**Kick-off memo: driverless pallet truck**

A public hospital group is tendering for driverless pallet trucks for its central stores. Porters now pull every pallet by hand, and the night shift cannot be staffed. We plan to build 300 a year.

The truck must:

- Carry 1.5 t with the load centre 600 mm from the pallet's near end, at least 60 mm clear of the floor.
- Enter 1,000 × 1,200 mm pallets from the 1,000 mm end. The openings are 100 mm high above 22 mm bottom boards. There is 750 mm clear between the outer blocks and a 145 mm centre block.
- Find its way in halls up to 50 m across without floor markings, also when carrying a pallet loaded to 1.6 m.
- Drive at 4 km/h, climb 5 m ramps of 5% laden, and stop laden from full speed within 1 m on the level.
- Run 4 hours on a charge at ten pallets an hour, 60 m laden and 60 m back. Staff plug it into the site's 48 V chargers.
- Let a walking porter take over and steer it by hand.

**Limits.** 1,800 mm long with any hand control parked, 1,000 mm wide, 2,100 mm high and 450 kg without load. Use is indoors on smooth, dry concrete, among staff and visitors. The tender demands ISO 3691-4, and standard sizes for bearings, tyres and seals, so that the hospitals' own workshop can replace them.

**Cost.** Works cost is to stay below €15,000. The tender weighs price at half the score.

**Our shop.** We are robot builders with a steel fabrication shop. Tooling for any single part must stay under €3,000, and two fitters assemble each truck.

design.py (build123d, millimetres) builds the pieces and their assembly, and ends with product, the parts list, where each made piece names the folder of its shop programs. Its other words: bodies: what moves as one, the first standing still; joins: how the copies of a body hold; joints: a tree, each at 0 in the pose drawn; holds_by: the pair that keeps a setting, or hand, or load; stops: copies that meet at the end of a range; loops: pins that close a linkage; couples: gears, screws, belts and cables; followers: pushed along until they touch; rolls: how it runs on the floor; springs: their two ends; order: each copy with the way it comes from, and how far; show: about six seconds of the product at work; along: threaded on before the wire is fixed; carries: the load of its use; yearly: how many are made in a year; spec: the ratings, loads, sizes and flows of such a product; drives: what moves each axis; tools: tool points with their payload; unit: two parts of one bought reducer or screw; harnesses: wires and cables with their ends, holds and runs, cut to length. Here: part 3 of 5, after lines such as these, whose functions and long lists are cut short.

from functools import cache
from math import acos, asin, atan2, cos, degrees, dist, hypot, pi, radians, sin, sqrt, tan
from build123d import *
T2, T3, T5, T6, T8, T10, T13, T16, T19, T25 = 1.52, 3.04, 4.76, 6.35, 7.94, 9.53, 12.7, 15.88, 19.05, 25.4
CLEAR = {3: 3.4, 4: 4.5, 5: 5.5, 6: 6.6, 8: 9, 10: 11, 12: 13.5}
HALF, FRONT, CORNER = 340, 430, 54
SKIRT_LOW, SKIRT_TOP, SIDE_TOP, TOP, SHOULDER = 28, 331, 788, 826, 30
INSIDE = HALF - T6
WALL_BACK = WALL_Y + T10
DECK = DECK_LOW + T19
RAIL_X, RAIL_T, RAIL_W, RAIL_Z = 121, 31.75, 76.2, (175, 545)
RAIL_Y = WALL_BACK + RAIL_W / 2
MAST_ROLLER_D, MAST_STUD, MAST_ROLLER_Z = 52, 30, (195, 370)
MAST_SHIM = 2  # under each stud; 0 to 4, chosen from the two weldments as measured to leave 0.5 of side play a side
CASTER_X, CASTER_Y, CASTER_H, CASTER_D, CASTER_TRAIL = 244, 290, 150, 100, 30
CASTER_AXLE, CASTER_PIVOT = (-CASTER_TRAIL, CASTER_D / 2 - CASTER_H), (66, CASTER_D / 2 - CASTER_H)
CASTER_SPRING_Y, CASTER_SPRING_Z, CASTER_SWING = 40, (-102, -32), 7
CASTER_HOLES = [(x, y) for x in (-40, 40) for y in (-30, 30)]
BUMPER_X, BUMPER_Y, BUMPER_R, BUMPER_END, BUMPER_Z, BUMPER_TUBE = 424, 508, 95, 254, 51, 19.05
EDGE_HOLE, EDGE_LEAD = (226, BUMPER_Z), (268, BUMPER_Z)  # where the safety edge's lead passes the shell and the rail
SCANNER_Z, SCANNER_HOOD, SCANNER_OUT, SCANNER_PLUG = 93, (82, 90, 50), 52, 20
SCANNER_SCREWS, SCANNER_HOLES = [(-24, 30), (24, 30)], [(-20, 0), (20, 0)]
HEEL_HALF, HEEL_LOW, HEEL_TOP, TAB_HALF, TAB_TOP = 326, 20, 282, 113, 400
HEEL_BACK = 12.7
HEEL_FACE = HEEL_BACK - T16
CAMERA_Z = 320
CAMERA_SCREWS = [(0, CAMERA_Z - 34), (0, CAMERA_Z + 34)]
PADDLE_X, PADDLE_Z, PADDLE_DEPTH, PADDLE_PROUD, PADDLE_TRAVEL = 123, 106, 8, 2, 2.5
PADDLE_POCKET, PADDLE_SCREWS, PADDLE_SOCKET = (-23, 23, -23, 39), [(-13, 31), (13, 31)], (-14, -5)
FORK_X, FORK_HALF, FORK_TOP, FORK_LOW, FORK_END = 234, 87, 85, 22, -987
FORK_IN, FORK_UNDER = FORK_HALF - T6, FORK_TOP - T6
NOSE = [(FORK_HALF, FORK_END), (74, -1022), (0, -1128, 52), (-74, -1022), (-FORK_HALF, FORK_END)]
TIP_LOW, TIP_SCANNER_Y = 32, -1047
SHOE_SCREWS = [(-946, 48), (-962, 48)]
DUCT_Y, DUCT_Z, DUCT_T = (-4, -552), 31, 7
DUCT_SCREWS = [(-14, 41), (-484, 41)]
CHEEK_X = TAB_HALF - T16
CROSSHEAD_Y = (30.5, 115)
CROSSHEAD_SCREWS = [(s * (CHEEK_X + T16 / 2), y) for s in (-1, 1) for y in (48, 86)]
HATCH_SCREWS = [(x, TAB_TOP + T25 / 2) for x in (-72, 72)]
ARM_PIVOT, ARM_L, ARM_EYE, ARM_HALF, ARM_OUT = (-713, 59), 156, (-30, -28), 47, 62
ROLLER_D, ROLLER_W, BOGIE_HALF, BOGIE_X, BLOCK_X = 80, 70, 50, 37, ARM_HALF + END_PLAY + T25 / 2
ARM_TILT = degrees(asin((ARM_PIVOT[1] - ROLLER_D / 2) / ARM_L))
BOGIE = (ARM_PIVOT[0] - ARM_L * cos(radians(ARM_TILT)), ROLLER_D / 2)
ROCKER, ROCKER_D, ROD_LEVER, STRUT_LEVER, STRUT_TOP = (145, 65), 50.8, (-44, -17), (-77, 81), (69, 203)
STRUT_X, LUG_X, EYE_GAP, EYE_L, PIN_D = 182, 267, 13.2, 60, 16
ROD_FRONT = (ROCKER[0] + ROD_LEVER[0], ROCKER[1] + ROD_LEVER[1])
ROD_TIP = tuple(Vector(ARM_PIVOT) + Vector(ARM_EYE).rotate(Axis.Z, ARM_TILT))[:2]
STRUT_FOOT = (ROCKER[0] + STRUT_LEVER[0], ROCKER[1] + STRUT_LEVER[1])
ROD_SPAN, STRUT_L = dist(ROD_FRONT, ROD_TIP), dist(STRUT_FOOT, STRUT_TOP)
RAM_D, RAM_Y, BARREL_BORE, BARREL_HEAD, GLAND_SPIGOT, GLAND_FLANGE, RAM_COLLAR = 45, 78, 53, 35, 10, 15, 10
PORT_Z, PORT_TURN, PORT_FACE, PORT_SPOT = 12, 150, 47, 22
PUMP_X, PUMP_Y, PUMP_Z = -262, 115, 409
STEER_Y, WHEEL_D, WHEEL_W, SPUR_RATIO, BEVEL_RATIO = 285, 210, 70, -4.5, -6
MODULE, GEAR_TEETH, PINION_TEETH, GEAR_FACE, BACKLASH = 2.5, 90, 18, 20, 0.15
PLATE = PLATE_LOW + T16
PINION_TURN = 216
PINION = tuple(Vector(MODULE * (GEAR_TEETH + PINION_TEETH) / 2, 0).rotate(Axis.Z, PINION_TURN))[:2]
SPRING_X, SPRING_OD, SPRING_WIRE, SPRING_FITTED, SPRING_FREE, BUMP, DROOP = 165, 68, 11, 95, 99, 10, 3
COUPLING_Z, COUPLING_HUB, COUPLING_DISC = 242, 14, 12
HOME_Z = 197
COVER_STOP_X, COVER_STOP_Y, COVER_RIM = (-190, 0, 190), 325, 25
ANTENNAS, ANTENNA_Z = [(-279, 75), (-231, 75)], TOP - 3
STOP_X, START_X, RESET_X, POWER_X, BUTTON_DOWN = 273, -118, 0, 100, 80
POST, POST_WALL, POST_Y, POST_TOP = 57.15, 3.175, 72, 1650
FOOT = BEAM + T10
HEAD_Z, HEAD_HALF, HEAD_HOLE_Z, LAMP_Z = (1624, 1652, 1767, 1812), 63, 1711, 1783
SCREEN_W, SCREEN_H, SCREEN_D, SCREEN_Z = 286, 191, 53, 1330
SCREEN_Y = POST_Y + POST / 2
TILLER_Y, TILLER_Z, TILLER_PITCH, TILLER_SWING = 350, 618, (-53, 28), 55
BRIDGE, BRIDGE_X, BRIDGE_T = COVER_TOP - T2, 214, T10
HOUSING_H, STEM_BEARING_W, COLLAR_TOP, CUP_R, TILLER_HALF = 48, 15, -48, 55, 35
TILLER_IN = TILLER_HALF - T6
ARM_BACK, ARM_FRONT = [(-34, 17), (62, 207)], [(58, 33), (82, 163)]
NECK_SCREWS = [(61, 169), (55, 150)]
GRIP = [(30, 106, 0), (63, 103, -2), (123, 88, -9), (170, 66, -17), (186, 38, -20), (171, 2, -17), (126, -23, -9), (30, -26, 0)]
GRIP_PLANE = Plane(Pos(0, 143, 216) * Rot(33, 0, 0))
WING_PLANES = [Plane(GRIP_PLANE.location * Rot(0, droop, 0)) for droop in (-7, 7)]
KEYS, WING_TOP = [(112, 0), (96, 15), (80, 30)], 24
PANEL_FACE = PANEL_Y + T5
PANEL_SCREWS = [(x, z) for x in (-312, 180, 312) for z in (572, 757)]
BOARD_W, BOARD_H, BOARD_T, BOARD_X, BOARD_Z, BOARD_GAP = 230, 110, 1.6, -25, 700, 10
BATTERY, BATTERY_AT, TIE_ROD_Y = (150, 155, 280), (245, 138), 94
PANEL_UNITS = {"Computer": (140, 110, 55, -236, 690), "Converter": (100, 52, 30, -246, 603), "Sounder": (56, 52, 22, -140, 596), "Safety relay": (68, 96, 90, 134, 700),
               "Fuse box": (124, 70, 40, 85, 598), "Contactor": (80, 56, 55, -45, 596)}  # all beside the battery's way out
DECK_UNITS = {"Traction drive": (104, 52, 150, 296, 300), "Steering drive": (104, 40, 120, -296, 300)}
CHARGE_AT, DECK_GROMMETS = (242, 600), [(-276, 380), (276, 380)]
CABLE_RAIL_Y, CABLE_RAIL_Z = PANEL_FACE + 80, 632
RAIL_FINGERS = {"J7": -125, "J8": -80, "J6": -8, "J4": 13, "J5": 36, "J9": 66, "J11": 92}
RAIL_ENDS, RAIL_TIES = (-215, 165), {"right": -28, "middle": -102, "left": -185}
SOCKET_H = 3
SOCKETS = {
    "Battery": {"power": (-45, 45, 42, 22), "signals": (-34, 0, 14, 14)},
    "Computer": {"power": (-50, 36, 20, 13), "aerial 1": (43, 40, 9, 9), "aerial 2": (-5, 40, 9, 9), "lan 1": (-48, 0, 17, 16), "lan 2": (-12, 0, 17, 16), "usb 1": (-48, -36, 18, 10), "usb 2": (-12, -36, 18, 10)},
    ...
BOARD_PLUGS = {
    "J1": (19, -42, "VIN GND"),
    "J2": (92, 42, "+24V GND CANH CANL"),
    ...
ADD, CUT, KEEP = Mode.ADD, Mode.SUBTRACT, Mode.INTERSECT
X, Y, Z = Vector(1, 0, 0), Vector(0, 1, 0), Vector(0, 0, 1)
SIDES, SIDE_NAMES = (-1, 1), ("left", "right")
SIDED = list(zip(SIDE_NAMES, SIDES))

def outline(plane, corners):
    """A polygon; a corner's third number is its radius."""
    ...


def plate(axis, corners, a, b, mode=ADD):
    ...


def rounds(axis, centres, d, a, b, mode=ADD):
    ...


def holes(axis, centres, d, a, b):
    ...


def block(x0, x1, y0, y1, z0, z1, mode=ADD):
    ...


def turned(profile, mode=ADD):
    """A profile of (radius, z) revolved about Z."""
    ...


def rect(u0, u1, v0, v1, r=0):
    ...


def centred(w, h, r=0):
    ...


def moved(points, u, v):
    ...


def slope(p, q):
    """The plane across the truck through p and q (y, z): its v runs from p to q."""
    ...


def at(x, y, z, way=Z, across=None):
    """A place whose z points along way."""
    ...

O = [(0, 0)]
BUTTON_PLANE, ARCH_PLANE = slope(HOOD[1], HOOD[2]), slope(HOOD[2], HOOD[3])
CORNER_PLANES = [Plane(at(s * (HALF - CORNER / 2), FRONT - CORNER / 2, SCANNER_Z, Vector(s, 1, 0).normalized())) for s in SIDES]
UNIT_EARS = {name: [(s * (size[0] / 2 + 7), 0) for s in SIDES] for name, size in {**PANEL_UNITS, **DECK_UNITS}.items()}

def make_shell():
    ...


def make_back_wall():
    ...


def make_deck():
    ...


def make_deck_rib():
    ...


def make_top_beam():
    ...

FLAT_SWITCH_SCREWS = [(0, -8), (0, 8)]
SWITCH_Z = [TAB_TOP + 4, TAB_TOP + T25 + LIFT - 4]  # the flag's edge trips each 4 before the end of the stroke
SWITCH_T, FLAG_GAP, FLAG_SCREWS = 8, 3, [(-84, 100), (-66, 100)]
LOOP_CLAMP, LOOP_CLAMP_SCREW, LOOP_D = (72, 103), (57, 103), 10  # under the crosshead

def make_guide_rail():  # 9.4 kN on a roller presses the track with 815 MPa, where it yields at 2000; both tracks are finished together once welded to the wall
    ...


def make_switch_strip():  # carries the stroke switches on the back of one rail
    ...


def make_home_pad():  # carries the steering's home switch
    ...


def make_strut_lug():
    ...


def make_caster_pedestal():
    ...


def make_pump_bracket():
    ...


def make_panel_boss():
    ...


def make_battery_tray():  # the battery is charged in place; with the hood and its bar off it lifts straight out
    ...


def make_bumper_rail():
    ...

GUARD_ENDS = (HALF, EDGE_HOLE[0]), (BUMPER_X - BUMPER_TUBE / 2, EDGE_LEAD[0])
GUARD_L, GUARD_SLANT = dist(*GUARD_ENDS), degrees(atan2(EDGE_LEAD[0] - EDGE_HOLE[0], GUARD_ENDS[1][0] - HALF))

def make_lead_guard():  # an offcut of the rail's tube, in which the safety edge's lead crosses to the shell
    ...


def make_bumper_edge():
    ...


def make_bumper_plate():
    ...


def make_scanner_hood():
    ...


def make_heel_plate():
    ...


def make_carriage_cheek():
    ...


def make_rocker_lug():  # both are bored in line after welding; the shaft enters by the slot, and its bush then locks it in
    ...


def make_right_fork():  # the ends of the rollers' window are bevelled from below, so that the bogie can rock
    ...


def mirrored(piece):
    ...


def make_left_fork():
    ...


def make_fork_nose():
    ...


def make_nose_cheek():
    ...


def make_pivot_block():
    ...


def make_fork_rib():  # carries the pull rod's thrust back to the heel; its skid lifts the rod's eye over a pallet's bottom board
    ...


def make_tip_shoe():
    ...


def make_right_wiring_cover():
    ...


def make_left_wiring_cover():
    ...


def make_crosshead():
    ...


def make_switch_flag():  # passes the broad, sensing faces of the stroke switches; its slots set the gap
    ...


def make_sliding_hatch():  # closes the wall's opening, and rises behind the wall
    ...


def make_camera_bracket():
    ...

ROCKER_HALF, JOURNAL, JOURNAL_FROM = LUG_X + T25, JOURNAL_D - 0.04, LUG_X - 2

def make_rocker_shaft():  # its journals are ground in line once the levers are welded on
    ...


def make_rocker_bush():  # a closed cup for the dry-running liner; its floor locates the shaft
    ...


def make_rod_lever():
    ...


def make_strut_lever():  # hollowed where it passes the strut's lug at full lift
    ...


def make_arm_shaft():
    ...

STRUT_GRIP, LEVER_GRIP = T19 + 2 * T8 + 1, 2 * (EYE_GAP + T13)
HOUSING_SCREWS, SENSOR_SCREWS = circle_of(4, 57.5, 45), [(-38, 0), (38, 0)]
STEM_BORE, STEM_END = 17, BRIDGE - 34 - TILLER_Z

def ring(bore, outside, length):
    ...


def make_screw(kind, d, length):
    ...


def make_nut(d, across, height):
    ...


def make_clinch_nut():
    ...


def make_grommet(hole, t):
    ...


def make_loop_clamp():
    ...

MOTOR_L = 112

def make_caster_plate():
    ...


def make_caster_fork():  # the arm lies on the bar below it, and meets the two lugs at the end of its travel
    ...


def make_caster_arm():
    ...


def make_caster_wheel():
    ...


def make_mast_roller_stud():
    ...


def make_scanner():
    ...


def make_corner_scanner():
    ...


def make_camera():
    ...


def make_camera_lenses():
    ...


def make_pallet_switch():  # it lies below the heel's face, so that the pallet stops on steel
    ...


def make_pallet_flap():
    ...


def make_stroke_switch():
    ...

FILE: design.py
@cache
def make_battery():
    with BuildPart() as part:
        plate("z", centred(*BATTERY[:2], 6), 0, BATTERY[2])
        chamfer(part.faces().sort_by(Axis.Z)[0].edges(), 2)
        for x, y, w, h in SOCKETS["Battery"].values():
            plate("z", moved(centred(w, h, 2), x, y), BATTERY[2], BATTERY[2] + SOCKET_H)
    return part.part


@cache
def make_unit(name):
    """A cased unit with two mounting ears; what gets warm has fins along its sides."""
    w, h, depth = {**PANEL_UNITS, **DECK_UNITS}[name][:3]
    with BuildPart() as part:
        plate("z", centred(w, h, 3), 0, depth)
        plate("z", centred(w + 26, min(h - 8, 40), 3), 0, 2)
        holes("z", UNIT_EARS[name], CLEAR[4], 0, 2)
        if name in ("Computer", "Converter", *DECK_UNITS):
            with Locations((0, 0, depth / 2 + 3)), GridLocations(9, h, int(w / 9) - 1, 2):
                Box(4, 6, depth, mode=CUT)
        for u, v, wide, high in SOCKETS[name].values():
            plate("z", moved(centred(wide, high, 1), u, v), depth, depth + SOCKET_H)
    return part.part


# Bought parts of the tiller
@cache
def make_bearing_cone():  # 32005 with its rollers
    with BuildPart() as part:
        turned([(12.5, 0), (21.5, 0), (17.5, STEM_BEARING_W), (12.5, STEM_BEARING_W)])
    return part.part


@cache
def make_bearing_cup():
    with BuildPart() as part:
        turned([(20.6, 3.5), (23.5, 3.5), (23.5, STEM_BEARING_W), (17.53, STEM_BEARING_W)])
    return part.part


@cache
def make_boot():
    ribs, step = 5, 9.4
    outside = [p for k in range(ribs) for p in ((46, k * step), (46, k * step + 2.4), (39, k * step + 5), (39, k * step + 7))]
    with BuildPart() as part:
        turned([*outside, (41, ribs * step), (35, ribs * step), (35, 8), (32.2, 8), (32.2, 0)])
    return part.part


def grip_loop(d):
    with BuildPart() as part:
        with BuildLine(GRIP_PLANE) as path:
            Spline(*GRIP)
        with BuildSketch(Plane(path.wire() @ 0, z_dir=path.wire() % 0)):
            Circle(d / 2)
        sweep(path=path.wire())
    return part.part


SPINE_HALF, SPINE_END, THROTTLE_AT = 36, 268, (240, 283)
HORN_PLANE = slope((182, 281), (224, 298))
KEY_PLANE = slope((SPINE_END, 240), (228, 214))


@cache
def make_tiller_head():
    neck = slope(ARM_BACK[1], ARM_FRONT[1])
    with BuildPart() as wing:
        loft([outline(WING_PLANES[1].offset(w), [(20, -34 + k), (128 - k, -30 + k, 20), (150 - 2 * k, 0, 8), (72, 54 - k, 20), (20, 80 - k)]) for w, k in ((-18, 10), (-5, 0), (14, 0), (WING_TOP, 7))], ruled=True)
        add(grip_loop(29))
    with BuildPart() as part:
        with BuildSketch(Plane.YZ):
            with BuildLine():
                Spline(ARM_BACK[1], (120, 249), (182, 281), (224, 298), (SPINE_END, 314))
                Polyline((SPINE_END, 314), (SPINE_END, 240), (228, 214), (226, 180), ARM_FRONT[1], ARM_BACK[1])
            make_face()
        extrude(amount=SPINE_HALF, both=True)
        fillet([e for e in part.edges() if abs(e.center().X) > 1 and 90 < e.center().Y < SPINE_END - 1], 6)
        add(wing.part)
        add(mirrored(wing.part))
        plate(HORN_PLANE, rect(-29, 29, 0, 45, 4), -4, 6, CUT)
        holes(KEY_PLANE, [(0, 23)], 36, -2, 1)
        plate("x", [(66.5, 197), (80, 167.4), (73, 136), (39, 140)], 0.1 - TILLER_IN, TILLER_IN - 0.1)
        plate(neck, rect(-20, 20, 14, 40), -2, 2)
        for s in SIDES:
            holes("x", NECK_SCREWS, 5, s * (TILLER_IN - 12), s * TILLER_IN)
    return part.part


@cache
def make_belly_pad():
    with BuildPart() as part:
        plate("x", [(SPINE_END, 241), (298, 243, 10), (307, 283, 40), (294, 321, 12), (SPINE_END, 319)], -SPINE_HALF, SPINE_HALF)
        fillet([e for e in part.edges() if abs(e.center().X) > 1 and e.center().Y > SPINE_END + 1], 6)
        block(-SPINE_HALF, SPINE_HALF, 304, 310, 282, 284, CUT)
    return part.part


@cache
def make_mode_switch():
    with BuildPart() as part:
        turned([(0, 0), (16, 0), (16, 5, 1.5), (11, 5), (11, 3.5), (0, 3.5)])
        plate("z", centred(10, 2), 1, 5, CUT)
    return part.part


@cache
def make_right_throttle():
    with BuildPart() as part:
        plate("x", moved([(-22, -12, 5), (4, -22, 8), (38, -20, 3), (38, -8, 3), (16, 4, 10), (8, 30, 3), (-6, 30, 3), (-20, 10, 8)], *THROTTLE_AT), SPINE_HALF, SPINE_HALF + 38)
        fillet(part.faces().sort_by(Axis.X)[-1].edges(), 2.5)
        add(grip_loop(31), mode=CUT)
    return part.part.solids().sort_by(SortBy.VOLUME)[-1]


@cache
def make_left_throttle():
    return mirrored(make_right_throttle())


@cache
def make_key(w, h, t):
    with BuildPart() as part:
        plate("z", centred(w, h, 4), 0, t)
        fillet(part.faces().sort_by(Axis.Z)[-1].edges(), 2)
    return part.part


SPRING_LEGS, COIL_HALF = [(14.5, -17.5, -54), (-14.5, -4.6, 64)], 17


@cache
def make_tiller_spring():
    with BuildPart() as part:
        rounds("x", O, 40, -COIL_HALF, COIL_HALF)
        for (x, y, z), root in zip(SPRING_LEGS, ((-17.5, 0), (-17.4, 3.7))):
            rounds(Plane((x, *root), z_dir=(0, y - root[0], z - root[1])), O, 4.2, 0, dist(root, (y, z)))
        holes("x", O, 31.6, -COIL_HALF, COIL_HALF)
    return part.part


@cache
def make_tiller_switch():
    with BuildPart() as part:
        block(-5, 5, -14, 14, 0, 14)
        block(-2.05, 2.05, -1.55, 1.55, 4, 14, CUT)
        block(-2.05, 2.05, -3, 3, 4, 7.5, CUT)
        holes("z", [(0, -10), (0, 10)], CLEAR[3], 0, 14)
    return part.part


@cache
def make_switch_plunger():
    with BuildPart() as part:
        block(-2, 2, -1.5, 1.5, 5.5, 20)
        block(-2, 2, -2.8, 2.8, 5.5, 7.5)
        rounds("x", [(0, 21.5)], 5, -4.5, 4.5)
    return part.part


@cache
def make_tiller_sensor():
    with BuildPart() as part:
        rounds("z", O, 44, -18, 0)
        plate("z", centred(88, 14, 5), -2, 0)
        holes("z", O, 31.1, -18, 0)
        holes("z", SENSOR_SCREWS, CLEAR[4], -2, 0)
    return part.part


@cache
def make_tiller_sensor_hub():
    with BuildPart() as part:
        turned([(12.5, -24), (17, -24), (17, -18.2), (15.5, -18.2), (15.5, 0), (12.5, 0)])
        holes("y", [(0, -21)], 3, 0, 17)
    return part.part


# Places
def across(x, yz, turn=0):
    """A place at x whose outline lies in (y, z)."""
    return at(x, *yz, X) * Rot(0, 0, turn)


def heading(p, q):
    return degrees(atan2(q[1] - p[1], q[0] - p[0]))


def on(place, points, z=0, flip=False):
    return [place * Pos(u, v, z) * (FLIP if flip else HERE) for u, v in points]


HERE, FLIP = Pos(0, 0, 0), Rot(180, 0, 0)
FORKS = [s * FORK_X for s in SIDES]
ARMS = [Pos(x, *ARM_PIVOT) * Rot(ARM_TILT, 0, 0) for x in FORKS]
RODS = [across(x, ROD_TIP, heading(ROD_TIP, ROD_FRONT)) for x in FORKS]
EYES = [rod * end for rod in RODS for end in (HERE, Pos(ROD_SPAN, 0, 0) * Rot(0, 0, 180))]
ROLLERS = [across(x, (BOGIE[0] + s * BOGIE_HALF, BOGIE[1])) for x in FORKS for s in SIDES]
ROLLER_BEARINGS = [roller * Pos(0, 0, z) for roller in ROLLERS for z in (-ROLLER_W / 2, ROLLER_W / 2 - 14)]
STRUT_PINS = [at(s * (STRUT_X + STRUT_GRIP / 2), *yz, -s * X) for s in SIDES for yz in (STRUT_FOOT, STRUT_TOP)]
LEVER_PINS = [at(s * (FORK_X - LEVER_GRIP / 2), *ROD_FRONT, s * X, Y + Z) for s in SIDES]
ARM_PINS = [across(x - ARM_HALF, ROD_TIP, 90) for x in FORKS]
BOGIE_PINS = [across(x - ARM_OUT, BOGIE, 90) for x in FORKS]
ROCKER_BUSHES = [at(s * ROCKER_HALF, *ROCKER, s * X) for s in SIDES]
MAST_ROLLERS = [at(s * (TAB_HALF + MAST_SHIM), RAIL_Y, z, s * X) for s in SIDES for z in MAST_ROLLER_Z]
PADDLES = [at(s * PADDLE_X, HEEL_FACE + PADDLE_DEPTH, PADDLE_Z, -Y) for s in SIDES]
CAMERA = at(0, 27, CAMERA_Z, -Y)
CASTERS = [Pos(s * CASTER_X, CASTER_Y, CASTER_H) for s in SIDES]
CYLINDER = Pos(0, RAM_Y, DECK) * Rot(0, 0, PORT_TURN)
GLAND = CYLINDER * Pos(0, 0, BARREL_HEAD)
STEER = Pos(0, STEER_Y, 0)
WHEEL = across(0, (STEER_Y, WHEEL_D / 2))
MOTOR = STEER * Pos(0, 0, PLATE) * Rot(0, 0, -90)
COUPLING_HUBS = [STEER * Pos(0, 0, COUPLING_Z), MOTOR * Pos(0, 0, COUPLING_Z + 2 * COUPLING_HUB + COUPLING_DISC - PLATE) * FLIP]
HOME = at(0, FRONT - T6, HOME_Z, -Y)
REDUCER = STEER * Pos(*PINION, PLATE) * Rot(0, 0, PINION_TURN)
PINION_SHAFT = REDUCER * Rot(0, 0, 180 / PINION_TEETH)
SPRINGS = [Pos(s * SPRING_X, STEER_Y, 0) for s in SIDES]
CORNERS = [plane.location for plane in CORNER_PLANES]
COVER_STOPS = [*[at(x, FRONT - T6, SKIRT_TOP, -Y) for x in COVER_STOP_X], *[at(s * INSIDE, COVER_STOP_Y, SKIRT_TOP, -s * X) for s in SIDES]]
PUMP = Pos(PUMP_X, PUMP_Y, PUMP_Z)
BATTERY_PLACE = Pos(*BATTERY_AT, DECK + T2)
TIE_RODS = [(0, s * TIE_ROD_Y) for s in SIDES]
UNITS = {**{name: at(size[3], PANEL_FACE, size[4], Y, -X) for name, size in PANEL_UNITS.items()}, **{name: at(size[3], size[4], DECK, Z, Y) for name, size in DECK_UNITS.items()}}
BOARD = at(BOARD_X, PANEL_FACE + BOARD_GAP, BOARD_Z, Y, -X)
BUTTONS, ARCH = BUTTON_PLANE.location * Pos(0, BUTTON_DOWN, 0), ARCH_PLANE.location
MAST = Pos(0, POST_Y, 0)
LIDAR = MAST * Pos(0, 0, HEAD_Z[3])
CAMERA_NOSE = MAST * Pos(0, HEAD_HALF, LAMP_Z)
LAMPS = [at(s * HEAD_HALF, POST_Y, LAMP_Z, s * X) for s in SIDES]
SCREEN = at(0, SCREEN_Y, SCREEN_Z, Y, -X)
HOUSING, TILLER = Pos(0, TILLER_Y, BRIDGE), Pos(0, TILLER_Y, TILLER_Z)
STEM_BEARINGS = [HOUSING, HOUSING * Pos(0, 0, HOUSING_H) * FLIP]
CAP, BUTTON, SUNK, GRUB = "ISO4762", "ISO7380", "ISO10642", "ISO4026"


# Where cables are tied: what each tie bridge or mount is on, its place with x along the bundle, and the bundle's diameter
HEEL, ARM_WAY = "Heel plate-1", (Vector(0, *ARM_BACK[1]) - Vector(0, *ARM_BACK[0])).normalized()
FORK_TIES = [(-900, 38), (-750, 36), (-590, 32)]
HOOD_TIES = (-215, -65, 50, 215)

MOUNTS = {
    **{f"{side} fork {k}": (f"{side.title()} fork-1", at(s * (FORK_X - FORK_IN), *yz, s * X, Y), 3.5) for side, s in SIDED for k, yz in enumerate(FORK_TIES)},
    **{f"{side} heel": (HEEL, at(s * 66, HEEL_BACK, 55, Y, X), 5.5) for side, s in SIDED},
    "heel low": (HEEL, at(0, HEEL_BACK, 140, Y, Z), 8), "heel high": (HEEL, at(72, HEEL_BACK, 268, Y, Z), 8),
    **{f"{side} wall": ("Shell-1", at(s * INSIDE, y, z, -s * X, Z), d) for (side, s), (y, z, d) in zip(SIDED, ((236, 520, 6), (250, 505, 10)))},
    **{f"home {k}": ("Shell-1", at(x, FRONT - T6, HOME_Z, -Y), 4) for k, x in enumerate((-92, -200))},
    **{f"{side} corner": ("Shell-1", corner * at(0, 87, -T6, -Z, Y), 5) for (side, _), corner in zip(SIDED, CORNERS)},
    **{f"edge {k}": ("Shell-1", at(INSIDE, y, 165, -X, Y), 3) for k, y in enumerate((225, 350))},
    **{f"{side} leg": ("Tiller bridge-1", at(s * BRIDGE_X, 366, 420, s * X, (Y - Z).normalized()), 7) for side, s in SIDED},
    **{unit: ("Tiller bridge-1", at(s * BRIDGE_X, 321, z, s * X, Z), d) for unit, s, z, d in (("Steering", -1, 348, 5.2), ("Traction", 1, 375, 9.4))},
    "bridge": ("Tiller bridge-1", at(-85, 362, BRIDGE - BRIDGE_T, -Z, (X + Y).normalized()), 7),
    "tiller": ("Tiller back-1", TILLER * Pos(Vector(14, *ARM_BACK[0]) + 70 * ARM_WAY + T3 * ARM_WAY.cross(X)) * at(0, 0, 0, ARM_WAY.cross(X), ARM_WAY), 4.5),
    "post low": ("Post-1", MAST * at(0, POST / 2 - POST_WALL, FOOT + 25, -Y, Z), 13), "post high": ("Post-1", MAST * at(POST / 2 - POST_WALL, 0, POST_TOP - 20, -X, Z), 12),
    **{f"hood {k}": ("Hood-1", BUTTON_PLANE.location * at(x, 22, -T2, -Z), 5.5) for k, x in enumerate(HOOD_TIES)},
    "hood tail": ("Hood-1", ARCH_PLANE.location * at(95, 70, -T2, -Z, Y), 5.5),
}
# Steel bridges are welded on before coating. Only the buttons' light loom, which lies still under the thin hood, has adhesive mounts.
BRIDGES, PADS = [key for key in MOUNTS if "hood" not in key], [key for key in MOUNTS if "hood" in key]
MOUNT_COPY = {key: f"{name}-{k + 1}" for name, keys in (("Tie bridge", BRIDGES), ("Tie mount", PADS)) for k, key in enumerate(keys)}


def spot(place, x=0, y=0, z=0):
    return [round(c, 2) for c in (place * Pos(x, y, z)).position]


def aim(place, way):
    return [round(c, 4) for c in (place * Pos(way)).position - place.position]


def end(copy, by, place, x, y, z, out=Z, row=None, **more):
    return {"on": copy if "-" in copy else f"{copy}-1", "by": by, "at": spot(place, x, y, z), "out": aim(place, out), "row": aim(place, row or (Y if abs(out.X) > 0.9 else X)), **more}


def socket(unit, key, by, **more):
    return end(unit, by, UNITS[unit], *SOCKETS[unit][key][:2], {**PANEL_UNITS, **DECK_UNITS}[unit][2] + SOCKET_H, **more)


def terminals(unit, key):
    return socket(unit, key, "ferrule", pitch=9)


def battery(key, by):
    return end("Battery", by, BATTERY_PLACE, *SOCKETS["Battery"][key][:2], BATTERY[2] + SOCKET_H)


def tied(*keys, **more):
    return {key: {"tie": MOUNT_COPY[key], "at": spot(MOUNTS[key][1], z=4.8 + MOUNTS[key][2] / 2), "along": aim(MOUNTS[key][1], X), **more} for key in keys}


def over_rail(ref, d):
    return {"rail": {"tie": "Cable rail-1", "at": [RAIL_FINGERS[ref], CABLE_RAIL_Y + 21, CABLE_RAIL_Z + 14.3 + d / 2], "along": [0, 1, 0]}}


def harness(name, after, ends, runs, holds=None, **conductors):
    return {"name": name, "after": after, "ends": ends, "holds": holds or {}, "runs": runs, **conductors}


def supply(plus, a, b, size, amps, minus="B-"):
    return [[plus, f"{a}.1", f"{b}.1", f"{size} red", amps], [minus, f"{a}.2", f"{b}.2", f"{size} black", amps]]


def loom(name, after, ref, ends, runs, holds=None, wires=(), cables=()):
    """From a plug of the I/O board, whose pins go in turn to the ends given as (end, pins, wire size or cable, amps)."""
    nets, wires, cables, pin = BOARD_PLUGS[ref][2].split(), list(wires), list(cables), 1
    colour = lambda net: {"+24V": "red", "+24D": "red", "+24S": "brown", "GND": "black", "CANH": "yellow", "CANL": "green"}.get(net, "grey" if net[-1] in "2B" else "white")
    for key, (_, count, size, amps) in ((key, entry) for key, entry in ends.items() if isinstance(entry, tuple)):
        cores = [[nets[pin + k - 1], str(pin + k), str(k + 1), colour(nets[pin + k - 1]), amps] for k in range(count)]
        pin += count
        if "cable" in size:
            cables.append({"kind": f"{count}x{size}", "from": "io", "to": key, "cores": cores})
        else:
            wires += [[net, f"io.{a}", f"{key}.{b}", f"{size} {tint}", amps] for net, a, b, tint, _ in cores]
    ends = {"io": {"board": "IO board-1", "ref": ref, "keyed": "labelled"}, **{key: entry[0] if isinstance(entry, tuple) else entry for key, entry in ends.items()}}
    return harness(name, after, ends, runs, holds, wires=wires, cables=cables)


def sleeved(*via, cover="braid"):
    return {"via": list(via), "cover": cover}


def motor_leads(unit, size, amps, power, encoder, power_run, encoder_run, more=()):
    drive, phases = f"{unit} drive", list(zip("UVW", ("red", "yellow", "blue")))
    wires = [[f"{unit} {phase}", f"drive.{k + 1}", f"motor.{k + 1}", f"{size} {tint}", amps] for k, (phase, tint) in enumerate(phases)]
    cores = [[f"{unit} {net}", str(k + 1), str(k + 1), tint, 0.1] for k, (net, tint) in enumerate((("5V", "red"), ("0V", "black"), ("data A", "yellow"), ("data B", "green")))]
    return [harness(f"{unit} motor", "Unit screw-16", {"drive": terminals(drive, "motor"), "motor": power}, [sleeved("motor", *power_run, "drive")], tied(unit), wires=[*wires, *more]),
            harness(f"{unit} encoder", "Unit screw-16", {"drive": socket(drive, "encoder", "Micro-Fit 2x3"), "motor": encoder}, [["motor", *encoder_run, "drive"]],
                    cables=[{"kind": "4x0.14 screened cable", "from": "drive", "to": "motor", "cores": cores}])]


def corner_ends(k, unit, cores, amps):
    return {"drive": (socket(unit, "signals", "Micro-Fit 2x5", row=Y), cores, "0.14 screened cable", amps),
            "scanner": (end(f"Corner scanner-{k + 1}", "M8 8", CORNERS[k], 0, SCANNER_PLUG, SCANNER_OUT - 30, -Z), 8, "0.14 cable", 0.2)}


def contact_block(copy, x):
    return end(copy, "ferrule", BUTTONS, x, -14, -32, -Y, pitch=6)


WIRED, SENSOR, SIGNAL = "Charging socket nut-1", "0.14 cable", "AWG24"
FEED_TIES = {key: {"tie": "Cable rail-1", "at": [x, CABLE_RAIL_Y + 1, CABLE_RAIL_Z - 16], "along": [1, 0, 0]} for key, x in RAIL_TIES.items()}
EDGE_PLUG = (INSIDE - 6.3, 288, 165)  # the safety edge's lead gets its plug after it has passed the gland
HOOD_PLUG, HOOD_NETS = (15, 264, 586), BOARD_PLUGS["J4"][2].split()  # behind the service hatch

# Supply rails
#   B+ 48 V, 50 A fuse: battery, through the fuse box to the contactor and the converter. C+: the charging socket, through a 25 A fuse to B+.
#   M+ 48 V, behind the contactor: traction drive 30 A, pump motor 30 A, steering drive 10 A. A resistor across the contactor charges the drives before it closes.
#   VIN 24 V, 6.25 A from the converter, 5 A with everything on. The I/O board shares it out:
#     +24V, fuse 5 A, 4.1 A: computer, monitor, lidar, lamps, sounder, safety relay and its outputs, and +24S. USB 5 V: computer to both cameras.
#     +24S, fuse 1.1 A, 0.5 A: scanners, sensors, switches, buttons and tiller.
#     +24D, fuse 2 A, 0.9 A: the logic of both drives (0.15 A each) and, through the traction drive's brake output, the brake (0.6 A).
# Who drives or reads what
#   Traction motor, its brake and encoder: traction drive ("Traction motor", "Traction encoder"). Steering motor and encoder: steering drive, likewise; its home switch: J8.
#   Pump relay, lowering valve, stroke switches, sounder: J7. Tip sensors and pallet switches: J5. Tiller head, encoder and switches: J6. Lidar, monitor and lamps: J3.
#   CAN: computer (J2), drives (J8, J9), battery (J11), tiller (J6). Ethernet: lidar and monitor. The power button wakes the BMS (J4, J11). The charging socket's contact: J11.
#   MANUAL, AUTO, BELLY and UNPLUGGED go both to the safety relay and to the board's controller, which tells the computer over CAN.
#   An overload opens the relief valve; RAISED then never comes, and the computer lowers the forks and stays.
#   Each lowering ends with a short lift: the pump runs until LOWERED goes off at 4, and again if it comes back, so that the forks enter and leave a pallet about 5 up.
#   Forks first, the traction drive's speed monitor holds the truck to 0.8 m/s.
# Stop circuit: the safety relay's 20 inputs and its four sources TEST1 to 4 are on J10, its eight safe outputs on J13
#   Each loop of dry break contacts is fed by a source of its own: TEST1 to STOP1 and TEST2 to STOP2 through both stop buttons, TEST3 to EDGE, TEST4 to UNPLUGGED.
#   SAFE1 and SAFE2 go to both drives, and either one stops them: they brake by motor, then shut off torque and drop the brake. They stay powered.
#   HYD feeds the pump relay and the lowering valve. COIL feeds the contactor, which drops only for a stop button, the edge, the charger's plug or a fault; MIRROR reads it back.
#   While a plug is in the charging socket, UNPLUGGED is open, and SAFE1, SAFE2, HYD and COIL stay off.
#   FIELD1 to 3 pick the scanners' fields, one of three: with none or more than one on, the scanners stop the truck. WARN_L and WARN_R slow it before it must stop.
#   The field goes by key, speed (SLOW1, SLOW2) and steering: the straight field needs both the home switch (STRAIGHT1) and the steering drive's window on its absolute
#   encoder (STRAIGHT2). With either off the truck has the turning field and must be slow; if they differ for 0.5 s it stops.
#   Key at MANUAL: the computer leaves its route and follows the tiller, the fields leave room for the operator, and TILLER_UP or TILLER_DOWN stops the truck. Toward the
#   operator it must be slow (0.4 m/s). On BELLY the computer reverses it at full torque (laden it runs on 0.09 m) and backs it 0.3 m away; the relay drops SAFE1 and SAFE2
#   unless the traction drive reports FORKWARD within 0.6 s, and allows no other direction while the pad is pressed. At AUTO the tiller must be up.
HARNESSES = [
    harness("Battery", WIRED, {"battery": battery("power", "SB50"), "fuses": terminals("Fuse box", "battery")},
            [["battery", 160, [175, 165, 606], [134, 130, 606], "fuses"]], wires=supply("B+", "battery", "fuses", "10 mm2 silicone", 45)),
    harness("Charging", WIRED, {"fuses": terminals("Fuse box", "charge"), "socket": end("Charging socket", "solder", HERE, HALF - 36, *CHARGE_AT, -X, pitch=8)},
            [["socket", 300, [190, 240, 592], [138, 190, 580], "fuses"]], wires=supply("C+", "socket", "fuses", "4 mm2 silicone", 20)),
    harness("Contactor", WIRED, {"fuses": terminals("Fuse box", "contactor"), "contactor": terminals("Contactor", "main")}, [["fuses", 130, [6, 145, 580], "contactor"]],
            wires=[[net, f"fuses.{k + 1}", f"contactor.{k + 1}", "10 mm2 silicone red", 45] for k, net in enumerate(("B+", "M+"))]),
    harness("Traction supply", WIRED, {"fuses": terminals("Fuse box", "traction"), "drive": terminals("Traction drive", "supply")},
            [["fuses", 390, [110, 180, 565], [175, 245, 562], [300, 250, 560], "right wall", 115, "drive"]], tied("right wall"), wires=supply("M+", "fuses", "drive", "4 mm2 silicone", 20)),
    harness("Left supply", WIRED, {**{f"{key} fuse": terminals("Fuse box", key) for key in ("pump", "steering", "converter")}, "converter": terminals("Converter", "in"), "drive": terminals("Steering drive", "supply"),
                                   "pump": end("Hydraulic power unit", "ferrule", PUMP, 0, 70, 105, Y, pitch=14)},
            [["pump fuse", 110, "split"], ["steering fuse", 80, "split"], ["converter fuse", 50, "split"], sleeved("split", 38, "right", 76, "middle", 85, "left"), ["left", 110, [-245, 120, 600], "converter"],
             ["left", 220, [-245, 175, 600], [-260, 222, 550], "pump"], ["left", 250, [-270, 170, 612], [-320, 225, 570], "left wall", 160, "drive"]],
            {**FEED_TIES, **tied("left wall"), "split": {"at": [8, 126, 614], "along": [-1, 0.05, 0.05]}},
            wires=[*supply("M+", "pump fuse", "pump", "4 mm2 silicone", 21), *supply("M+", "steering fuse", "drive", "1.5 mm2", 6), *supply("B+", "converter fuse", "converter", "1.5 mm2", 3)]),
    harness("24 V", WIRED, {"converter": terminals("Converter", "out"), "io": {"board": "IO board-1", "ref": "J1"}},
            [["converter", 230, [-190, 105, 596], [-110, 108, 622], [-62, 108, 638], "io"]], wires=supply("VIN", "converter", "io", "AWG18", 5, "GND")),
    *motor_leads("Traction", "2.5 mm2 silicone", 20, end("Traction stator", "lead", MOTOR, 70, 26, 80, Y, Z, pitch=5), end("Traction encoder", "lead", MOTOR, 0, 26, MOTOR_L + 40, Y),
                 [330, [140, 228, 345], [212, 258, 312], [225, 310, 322], "Traction", 145, [256, 310, 438]], [330, [150, 288, 462], [255, 305, 468]],
                 [[f"brake {sign}", f"drive.{k}", f"motor.{k}", "0.5 mm2 silicone white", 0.6] for k, sign in ((4, "+"), (5, "-"))]),
    *motor_leads("Steering", "0.75 mm2 silicone", 6, end("Steering stator", "lead", STEER * Pos(*PINION, PLATE), -29, 0, 140, -X), end("Steering stator", "lead", STEER * Pos(*PINION, PLATE), -26, 0, 166, -X),
                 [275, [-200, 222, 400], [-224, 270, 315], [-222, 315, 312], "Steering", 150, [-256, 310, 410]], [270, [-225, 250, 465], [-288, 312, 432]]),
    # The oil hose is no wiring, but is laid like it
    harness("Lift hose", "Pump screw-1", {"cylinder": end("Port elbow", "fitting", CYLINDER, 65, 0, PORT_Z + 11), "pump": end("Hydraulic power unit", "fitting", PUMP, 70, 24, 0, X)},
            [["cylinder", 250, [-62, 122, 345], [-115, 137, 402], "pump"]], cables=[{"kind": "hydraulic hose 10x5, 25 MPa", "d": 10, "from": "pump", "to": "cylinder"}]),
    loom("Computer", WIRED, "J2", {"computer": (socket("Computer", "power", "pluggable 3.81 4"), 4, "AWG22", 1.3)}, [sleeved("io", 140, [-125, 118, 738], [-158, 140, 732], "computer", cover="twisted")]),
    loom("Safety inputs", WIRED, "J10", {"relay": (socket("Safety relay", "inputs", "Micro-Fit 2x12", row=Y), 24, SIGNAL, 0.02)}, [sleeved("io", 180, [66, 140, 740], [98, 178, 730], "relay", cover="ties")]),
    loom("Safety outputs", WIRED, "J13", {"relay": (socket("Safety relay", "outputs", "Micro-Fit 2x5", row=Y), 10, "AWG20", 1.3)}, [sleeved("io", 175, [74, 140, 706], [100, 176, 688], "relay", cover="ties")]),
    loom("Battery signals", WIRED, "J11", {"battery": (battery("signals", "M8 4"), 4, "0.14 screened cable", 0.1), "coil": (socket("Contactor", "coil", "Micro-Fit 2x2"), 4, "AWG22", 0.25),
                                           "charger": (end("Charging socket", "solder", HERE, HALF - 36, CHARGE_AT[0], CHARGE_AT[1] + 10, -X, pitch=4), 2, SENSOR, 0.02)},
         [["io", 90, "rail"], ["rail", 260, [130, 200, 650], [190, 170, 655], [212, 150, 610], "battery"], sleeved("rail", 245, [82, 178, 625], [20, 165, 602], [-55, 150, 590], "coil"),
          ["rail", 285, [115, 215, 642], [220, 242, 618], "charger"]], over_rail("J11", 7.5)),
    loom("Hydraulics", WIRED, "J7", {"valve": (end("Hydraulic power unit", "Deutsch 2", PUMP, 76, -26, 24), 2, "AWG20", 0.75), "relay": (end("Hydraulic power unit", "spade 6.3", PUMP, 22, 56, 95, X, pitch=10), 2, "AWG20", 0.2),
                                     **{key: (end(f"Stroke switch-{k + 1}", "lead", HERE, -RAIL_X - 25, WALL_BACK + RAIL_W + T5 + 4, SWITCH_Z[k], -X), 3, SENSOR, 0.02) for k, key in enumerate(("lowered", "raised"))},
                                     "sounder": (socket("Sounder", "all", "JST XH 2"), 2, "AWG22", 0.2)},
         [["io", 80, "rail", 115, [-145, 182, 620], "split"], ["split", 145, [-186, 110, 505], "valve"], ["split", 100, "relay"], ["split", 209, [-175, 135, 480], [-180, 120, 419], "lowered"], ["split", 102, [-182, 128, 543], "raised"],
          ["io", 100, [-126, 96, 622], "sounder"]],
         {**over_rail("J7", 7.5), "split": {"at": [-172, 166, 572], "along": [-0.3, -0.4, -1]}}),
    loom("Left corner", "Bridge screw-1", "J8", {**corner_ends(0, "Steering drive", 7, 0.15), "home": (end("Home switch", "M8 3", HOME, -13, 0, T5 + 4, -X), 3, SENSOR, 0.02)},
         [["io", 75, "rail", 315, [-130, 225, 610], [-215, 262, 500], "split"], ["split", 135, [-280, 335, 425], "drive"], ["split", 85, "left leg", 170, [-262, 382, 330], "deck"],
          ["deck", 110, [-278, 381, 230], "left corner", 92, "scanner"], ["deck", 155, [-274, 381, 225], [-255, 400, 199], "home 1", 112, "home 0", 48, "home"]],
         {**over_rail("J8", 9), **tied("left leg", "left corner", "home 0", "home 1"), "split": {"at": [-226, 302, 466], "along": [0, 1, -0.6]}, "deck": {"at": [-275, 380, 275], "along": [0, 0, -1]}}),
    loom("Right corner", "Bridge screw-1", "J9", {**corner_ends(1, "Traction drive", 9, 0.75), "edge": (end("Shell", "M8 3", HERE, *EDGE_PLUG, Y, mates="Edge lead.io"), 2, SENSOR, 0.02)},
         [["io", 75, "rail", 340, [100, 222, 615], [140, 232, 525], [205, 262, 484], "split"], ["split", 130, [275, 340, 455], "drive"], ["split", 87, "right leg", 170, [262, 382, 330], "deck"],
          ["deck", 110, [278, 381, 230], "right corner", 92, "scanner"], ["deck", 150, [277, 378, 225], [300, 376, 180], "edge 1", 33, "edge"]],
         {**over_rail("J9", 9), **tied("right leg", "right corner", "edge 1"), "split": {"at": [226, 304, 472], "along": [0.2, 1, -0.25]}, "deck": {"at": [275, 380, 275], "along": [0, 0, -1]}}),
    harness("Edge lead", "Edge gland-1", {"io": end("Shell", "M8 3", HERE, *EDGE_PLUG, -Y, mates="Right corner.edge", fitted_in_place=True, after="Bridge screw-1"),
                                          "edge": end("Bumper edge", "lead", HERE, BUMPER_X + BUMPER_TUBE / 2, *EDGE_LEAD, -X)},
            [["io", 34, "edge 0", 145, [318, 204, 130], [302, 218, 72], "gland", 28, "guard"], sleeved("guard", 97, [380, 248, BUMPER_Z], "edge", cover="sleeve")],
            {**tied("edge 0"), "gland": {"by": "Edge gland-1", "at": [INSIDE - 13, *EDGE_HOLE], "along": [1, 0, 0]}, "guard": {"at": [HALF + 8, EDGE_HOLE[0] + 2, BUMPER_Z], "along": [1, 0.4, 0]}},
            cables=[{"kind": f"2x{SENSOR}", "from": "io", "to": "edge", "cores": [[net, pin, pin, tint, 0.02] for net, pin, tint in (("TEST3", "1", "brown"), ("EDGE", "2", "white"))]}]),
    loom("Carriage", WIRED, "J5", {**{f"{side} tip": (end(f"Tip sensor-{k + 1}", "M8 3", HERE, s * (FORK_X - 10), TIP_SCANNER_Y + 28, 40, Y, Z, exit=[-s, 0, 0], fitted_in_place=True, after=f"Tip sensor-{k + 1}"), 3, "0.14 robot cable", 0.06) for k, (side, s) in enumerate(SIDED)},
                                   **{f"{side} pallet": (end(f"Pallet switch-{k + 1}", "JST PH 2", PADDLES[k], s * PADDLE_SOCKET[0], PADDLE_SOCKET[1], 0, -Z), 2, "0.14 robot cable", 0.01) for k, (side, s) in enumerate(SIDED)},
                                   "camera": end("Pallet camera", "USB-C", HERE, 42, 20, CAMERA_Z, X, Z), "computer": socket("Computer", "usb 1", "USB-A")},
         [*[run for side, s in SIDED for run in (
             [f"{side} tip", 143, [s * 180, -990, 40], [s * 163, -955, 39], f"{side} fork 0", 151, f"{side} fork 1", 161, f"{side} fork 2"],
             {"via": [f"{side} fork 2", 695, [s * 159.5, -562, 32], [s * 144.3, -505, DUCT_Z], [s * 144.3, 27, DUCT_Z], [s * 92, 20.5, 55], f"{side} heel"], "dressed": True, "in": f"{side.title()} wiring cover-1"},
             [f"{side} heel", 124, "heel low"],
             [f"{side} pallet", 83, [s * 106, 24, 86], f"{side} heel"])],
          ["heel low", 160, "heel high", 170, [76, 40, 335], [73, 66, 382], "crosshead"], ["camera", 146, [82, 32, 345], [72, 62, 380], "crosshead"], sleeved("crosshead", 350, [68, 185, 450], [52, 208, 570], "rail"),
          ["rail", 80, "io"], ["rail", 315, [0, 108, 680], [-110, 150, 690], [-160, 165, 668], "computer"]],
         {**over_rail("J5", 10), **tied(*[key for key in MOUNTS if "fork" in key or "heel" in key]), "crosshead": {"by": "Loop clamp-1", "at": [*LOOP_CLAMP, TAB_TOP - LOOP_D / 2 - 2.5], "along": [0, 1, 0]}},
         cables=[{"kind": "USB robot cable", "d": 3.8, "from": "computer", "to": "camera", "amps": 0.4}]),
    loom("Tiller", "Bridge screw-1", "J6", {"head": (end("Tiller head", "Micro-Fit 2x4", TILLER, 14, 50, 138.7, -ARM_WAY, fitted_in_place=True), 8, "AWG26 flex", 0.05), "encoder": (end("Tiller encoder", "JST PH 4", HOUSING, 0, 22, -BRIDGE_T - 10, Y), 4, SENSOR, 0.05),
                                            **{key: (end(f"Tiller switch-{k + 1}", "solder", TILLER, s * 17.5, 10, COLLAR_TOP + 16, -s * X, pitch=3, after="Tiller switch screw-1"), 2, "AWG24 flex", 0.01) for k, (key, s) in enumerate((("up", -1), ("down", 1)))}},
         [sleeved("head", 75, "tiller", 140, spot(TILLER, 12, 20, 32), spot(TILLER, 8, 29, -6), "stem", cover="twisted"), ["up", 20, "stem"], ["down", 26, "stem"],
          sleeved("stem", 258, spot(TILLER, z=STEM_END), [-30, 368, 437], [-58, 384, 465], "bridge"), ["encoder", 115, [-25, 395, 475], "bridge"],
          sleeved("bridge", 345, [-105, 320, 478], [-85, 270, 482], [-30, 225, 580], "rail", 80, "io")],
         {**over_rail("J6", 7), **tied("tiller", "bridge"), "stem": {"tie": "Clevis cup-1", "at": spot(TILLER, -2.8, 2, COLLAR_TOP + 9), "along": [0, 0, -1], "after": "Tiller switch screw-1"}}),
    loom("Post", "Hood pillar-1", "J3", {"lidar": (end("Lidar", "Micro-Fit 2x1", LIDAR, -9, 0, 0, -Z), 2, "AWG22", 0.35), **{f"{side} lamp": (end(f"Side lamp-{k + 1}", "JST XH 2", LAMPS[k], 0, 0, -10, -Z, keyed="labelled"), 2, "AWG22", 0.1) for k, (side, _) in enumerate(SIDED)},
                                         "monitor": (end("Monitor", "Micro-Fit 2x1", SCREEN, 0, 14, SCREEN_D - 24, -Z), 2, "AWG22", 0.35),
                                         "lidar data": end("Lidar", "RJ45", LIDAR, 6, 0, 0, -Z), "camera": end("Head camera", "USB-C", CAMERA_NOSE, 0, 27, 0, -Y), "monitor data": end("Monitor", "RJ45", SCREEN, 0, -2, SCREEN_D - 24, -Z),
                                         **{key: socket("Computer", key, "RJ45", keyed="labelled") for key in ("lan 1", "lan 2")}, "usb 2": socket("Computer", "usb 2", "USB-A")},
         [["lidar", 220, "post high"], ["lidar data", 205, "post high"], ["left lamp", 192, "post high"], ["right lamp", 180, "post high"], ["camera", 200, [4, 90, 1760], "post high"], sleeved("post high", 385, "screen", 433, "post low", 140, [-8, 92, 755], "split"),
          ["monitor", 125, [0, 98, 1335], [-5, 78, 1315], "screen"], ["monitor data", 110, [0, 82, 1315], "screen"],
          ["split", 90, [-85, 115, 730], "io"], ["split", 195, [-150, 172, 700], "lan 1"], ["split", 245, [-180, 185, 705], "lan 2"], ["split", 240, [-175, 178, 675], "usb 2"]],
         {**tied("post low", "post high", after=MOUNT_COPY["post high"]), "screen": {"at": [2, 76, 1250], "along": [0, 0, -1]}, "split": {"at": [-48, 122, 718], "along": [-1, 0.6, -0.3]}},
         cables=[{"kind": "Cat6 cable", "d": 5.5, "from": "lan 1", "to": "lidar data"}, {"kind": "Cat6 cable", "d": 5.5, "from": "lan 2", "to": "monitor data"}, {"kind": "USB cable", "d": 4, "from": "usb 2", "to": "camera", "amps": 0.4}]),
    loom("Hood lead", WIRED, "J4", {"hood": (end("Hood", "Micro-Fit 2x5", HERE, *HOOD_PLUG, -X, mates="Hood.io", after="Hood screw-1"), 10, SIGNAL, 0.05)},
         [sleeved("io", 140, [22, 105, 715], [14, 118, 662], "rail", 185, [2, 190, 635], [-24, 240, 596], "hood")], over_rail("J4", 6)),
    harness("Hood", MOUNT_COPY["hood tail"], {"io": end("Hood", "Micro-Fit 2x5", HERE, *HOOD_PLUG, X, mates="Hood lead.hood", after="Hood screw-1"),
                                              **{key: contact_block(f"Button contact block-{k + 1}", x) for k, (key, x) in enumerate((("start", START_X), ("pause", RESET_X), ("power", POWER_X)))},
                                              **{f"{side} stop": contact_block(f"Stop contact block-{k + 1}", s * STOP_X) for k, (side, s) in enumerate(SIDED)}},
            [["io", 145, [80, 262, 606], "hood tail", 190, [60, 235, 735], [25, 195, 790], "hood 2"], ["left stop", 92, "hood 0", 155, "hood 1", 140, "hood 2", 170, "hood 3", 92, "right stop"],
             ["hood 1", 85, "start"], ["hood 1", 98, "pause"], ["hood 2", 88, "power"]],
            tied(*[key for key in MOUNTS if "hood" in key]),
            wires=[*[[net, a, b, f"{SIGNAL} orange", 0.05] for n in (1, 2) for net, a, b in (
                (f"TEST{n}", f"io.{2 * n - 1}", f"left stop.{2 * n - 1}"), (f"STOP{n} link", f"left stop.{2 * n}", f"right stop.{2 * n - 1}"), (f"STOP{n}", f"right stop.{2 * n}", f"io.{2 * n}"))],
                *[[HOOD_NETS[3 + 2 * k + n], f"io.{4 + 2 * k + n}", f"{key}.{n}", f"{SIGNAL} white", 0.02] for k, key in enumerate(("start", "pause", "power")) for n in (1, 2)]]),
    *[harness(f"Antenna {k + 1}", "Antenna nut-1", {"antenna": end(f"Antenna-{k + 1}", "lead", HERE, x, y, ANTENNA_Z - 10, -Z), "computer": socket("Computer", f"aerial {k + 1}", "SMA")},
              [["antenna", 180, [x, 105, 782], [x, 160, 765], "computer"]], cables=[{"kind": "coax RG178", "d": 1.8, "from": "computer", "to": "antenna"}]) for k, (x, y) in enumerate(ANTENNAS)],
]

if __name__ == "__main__":
    assembly = Compound(children=[
        HERE * make_deck(),  # Deck-1
        HERE * make_shell(),  # Shell-1
        HERE * make_back_wall(),  # Back wall-1
        HERE * make_deck_rib(),  # Deck rib-1
        HERE * make_top_beam(),  # Top beam-1
        *[at(s * RAIL_X, RAIL_Y, sum(RAIL_Z) / 2, -s * X, Z) * make_guide_rail() for s in SIDES],  # Guide rail
        HERE * make_switch_strip(),  # Switch strip-1
        HOME * make_home_pad(),  # Home pad-1
        HOME * Pos(0, 0, T5) * make_stroke_switch(),  # Home switch-1
        *[p * make_screw(BUTTON, 3, 12) for p in on(HOME, FLAT_SWITCH_SCREWS, T5 + SWITCH_T)],  # Home switch screw
        *[across(s * STRUT_X, STRUT_TOP) * make_strut_lug() for s in SIDES],  # Strut lug
        *[across(s * STRUT_X - 7.5, STRUT_TOP) * ring(16, 18, 15) for s in SIDES],  # Lug bush
        *[p * make_caster_pedestal() for p in CASTERS],  # Caster pedestal
        HERE * make_pump_bracket(),  # Pump bracket-1
        *[at(x, WALL_BACK, z, Y) * make_panel_boss() for x, z in PANEL_SCREWS],  # Panel boss
        Pos(*BATTERY_AT, DECK) * make_battery_tray(),  # Battery tray-1
        *[p * make_caster_plate() for p in CASTERS],  # Caster plate
        *[p * make_caster_fork() for p in CASTERS],  # Caster fork
        *[p * make_caster_arm() for p in CASTERS],  # Caster arm
        *[p * Pos(0, CASTER_SPRING_Y, CASTER_SPRING_Z[0]) * ring(16, 32, CASTER_SPRING_Z[1] - CASTER_SPRING_Z[0]) for p in CASTERS],  # Caster spring
        *[p * across(0, CASTER_AXLE) * make_caster_wheel() for p in CASTERS],  # Caster wheel
        *[q * make_screw(BUTTON, 8, 16) for p in CASTERS for q in on(p, CASTER_HOLES, -5, True)],  # Caster screw
        HERE * make_bumper_plate(),  # Bumper plate-1
        HERE * make_bumper_rail(),  # Bumper rail-1
        Pos(*GUARD_ENDS[0], BUMPER_Z) * Rot(0, 0, GUARD_SLANT) * make_lead_guard(),  # Lead guard-1
        HERE * make_bumper_edge(),  # Bumper edge-1
        *[p * at(0, SCANNER_HOOD[2], SCANNER_HOOD[1] / 2, -Y) * make_scanner_hood() for p in CORNERS],  # Scanner hood
        *[q * make_clinch_nut() for p in CORNERS for q in on(p, SCANNER_SCREWS, T3)],  # Scanner hood nut
        *[q * make_screw(BUTTON, 4, 12) for p in CORNERS for q in on(p, SCANNER_SCREWS, -T6, True)],  # Scanner hood screw
        *[p * Pos(0, SCANNER_PLUG, -T6) * make_grommet(16, T6 + T3) for p in CORNERS],  # Scanner grommet
        *[p * at(0, SCANNER_HOOD[2] - T3, SCANNER_OUT, -Y) * make_corner_scanner() for p in CORNERS],  # Corner scanner
        *[p * at(x, SCANNER_HOOD[2], SCANNER_OUT, Y) * make_screw(BUTTON, 4, 10) for p in CORNERS for x, _ in SCANNER_HOLES],  # Corner scanner screw

        HERE * make_heel_plate(),  # Heel plate-1
        *[Pos(s * (CHEEK_X + T16 / 2), 0, 0) * make_carriage_cheek() for s in SIDES],  # Carriage cheek
        *[across(s * (LUG_X + T25 / 2), ROCKER) * make_rocker_lug() for s in SIDES],  # Rocker lug
        Pos(-FORK_X, 0, 0) * make_left_fork(),  # Left fork-1
        Pos(FORK_X, 0, 0) * make_right_fork(),  # Right fork-1
        *[Pos(x, 0, 0) * make_fork_nose() for x in FORKS],  # Fork nose
        *[Pos(x + s * FORK_HALF, FORK_END, 0) * Rot(0, 0, s * (heading(*NOSE[:2]) - 90)) * Pos(s * T6 / 2, 0, 0) * make_nose_cheek() for x in FORKS for s in SIDES],  # Nose cheek
        *[Pos(x + s * BLOCK_X, *ARM_PIVOT) * make_pivot_block() for x in FORKS for s in SIDES],  # Pivot block
        *[Pos(x + s * BLOCK_X, 0, 0) * make_fork_rib() for x in FORKS for s in SIDES],  # Fork rib
        *[across(x, ARM_PIVOT) * make_arm_shaft() for x in FORKS],  # Arm shaft
        *[Pos(x + s * BLOCK_X, ARM_PIVOT[0], ARM_PIVOT[1] + 18.98) * make_screw(GRUB, 6, 8) for x in FORKS for s in SIDES],  # Shaft set screw
        *[Pos(x, 0, 0) * make_tip_shoe() for x in FORKS],  # Tip shoe
        *[at(x + s * FORK_HALF, *yz, s * X) * make_screw(SUNK, 5, 12) for s in SIDES for x in FORKS for yz in SHOE_SCREWS],  # Shoe screw
        *[Pos(x, TIP_SCANNER_Y, TIP_LOW - 0.5) * make_scanner() for x in FORKS],  # Tip sensor
        *[at(x + s * 20, TIP_SCANNER_Y, TIP_LOW - 0.5 - T5, -Z) * make_screw(BUTTON, 4, 12) for x in FORKS for s in SIDES],  # Tip sensor screw
        Pos(FORK_HALF - FORK_X, 0, 0) * make_left_wiring_cover(),  # Left wiring cover-1
        Pos(FORK_X - FORK_HALF, 0, 0) * make_right_wiring_cover(),  # Right wiring cover-1
        *[at(s * (FORK_X - FORK_HALF - DUCT_T), *yz, -s * X) * make_screw(SUNK, 4, 12) for s in SIDES for yz in DUCT_SCREWS],  # Wiring cover screw
        *[p * make_pallet_switch() for p in PADDLES],  # Pallet switch
        *[p * make_pallet_flap() for p in PADDLES],  # Pallet flap
        *[q * make_screw(SUNK, 3, 12) for p in PADDLES for q in on(p, PADDLE_SCREWS, PADDLE_DEPTH - 0.3)],  # Pallet switch screw
        HERE * make_camera_bracket(),  # Camera bracket-1
        CAMERA * make_camera(),  # Pallet camera-1
        CAMERA * Pos(0, 0, 24) * make_camera_lenses(),  # Camera lenses-1
        *[at(x, y + T2, z, Y) * make_screw(BUTTON, 4, 6) for y, spots in ((27, [(-20, CAMERA_Z), (20, CAMERA_Z)]), (HEEL_BACK, CAMERA_SCREWS)) for x, z in spots],  # Camera screw
        *[p * FLIP * ring(20.2, 36, MAST_SHIM) for p in MAST_ROLLERS],  # Mast roller shim
        *[p * make_mast_roller_stud() for p in MAST_ROLLERS],  # Mast roller stud
        *[p * Pos(0, 0, 6) * ring(24.1, MAST_ROLLER_D, 20) for p in MAST_ROLLERS],  # Mast roller
        *[p * Pos(0, 0, -T16 - MAST_SHIM) * FLIP * make_nut(20, 30, 10) for p in MAST_ROLLERS],  # Mast roller nut
        HERE * make_crosshead(),  # Crosshead-1
        *[Pos(x, y, TAB_TOP + T25) * make_screw(CAP, 10, 45) for x, y in CROSSHEAD_SCREWS],  # Crosshead screw
        HERE * make_switch_flag(),  # Switch flag-1
        *[Pos(x, y, TAB_TOP + T25 + T3) * make_screw(BUTTON, 5, 10) for x, y in FLAG_SCREWS],  # Flag screw
        at(*LOOP_CLAMP, TAB_TOP, -Z) * make_loop_clamp(),  # Loop clamp-1
        at(*LOOP_CLAMP_SCREW, TAB_TOP - 2, -Z) * make_screw(BUTTON, 5, 10),  # Loop clamp screw-1
        HERE * make_sliding_hatch(),  # Sliding hatch-1
        *[at(x, CROSSHEAD_Y[0] - T2, z, -Y) * make_screw(BUTTON, 4, 8) for x, z in HATCH_SCREWS],  # Sliding hatch screw

        across(0, ROCKER) * make_rocker_shaft(),  # Rocker shaft-1
        *[across(s * STRUT_X, ROCKER) * make_strut_lever() for s in SIDES],  # Strut lever
        *[across(x + s * (EYE_GAP + T13 / 2), ROCKER) * make_rod_lever() for x in FORKS for s in SIDES],  # Rod lever

        *[across(s * STRUT_X - 7.5, STRUT_FOOT) * ring(16, 18, 15) for s in SIDES],  # Lever bush
        *[p * make_rocker_bush() for p in ROCKER_BUSHES],  # Rocker bush
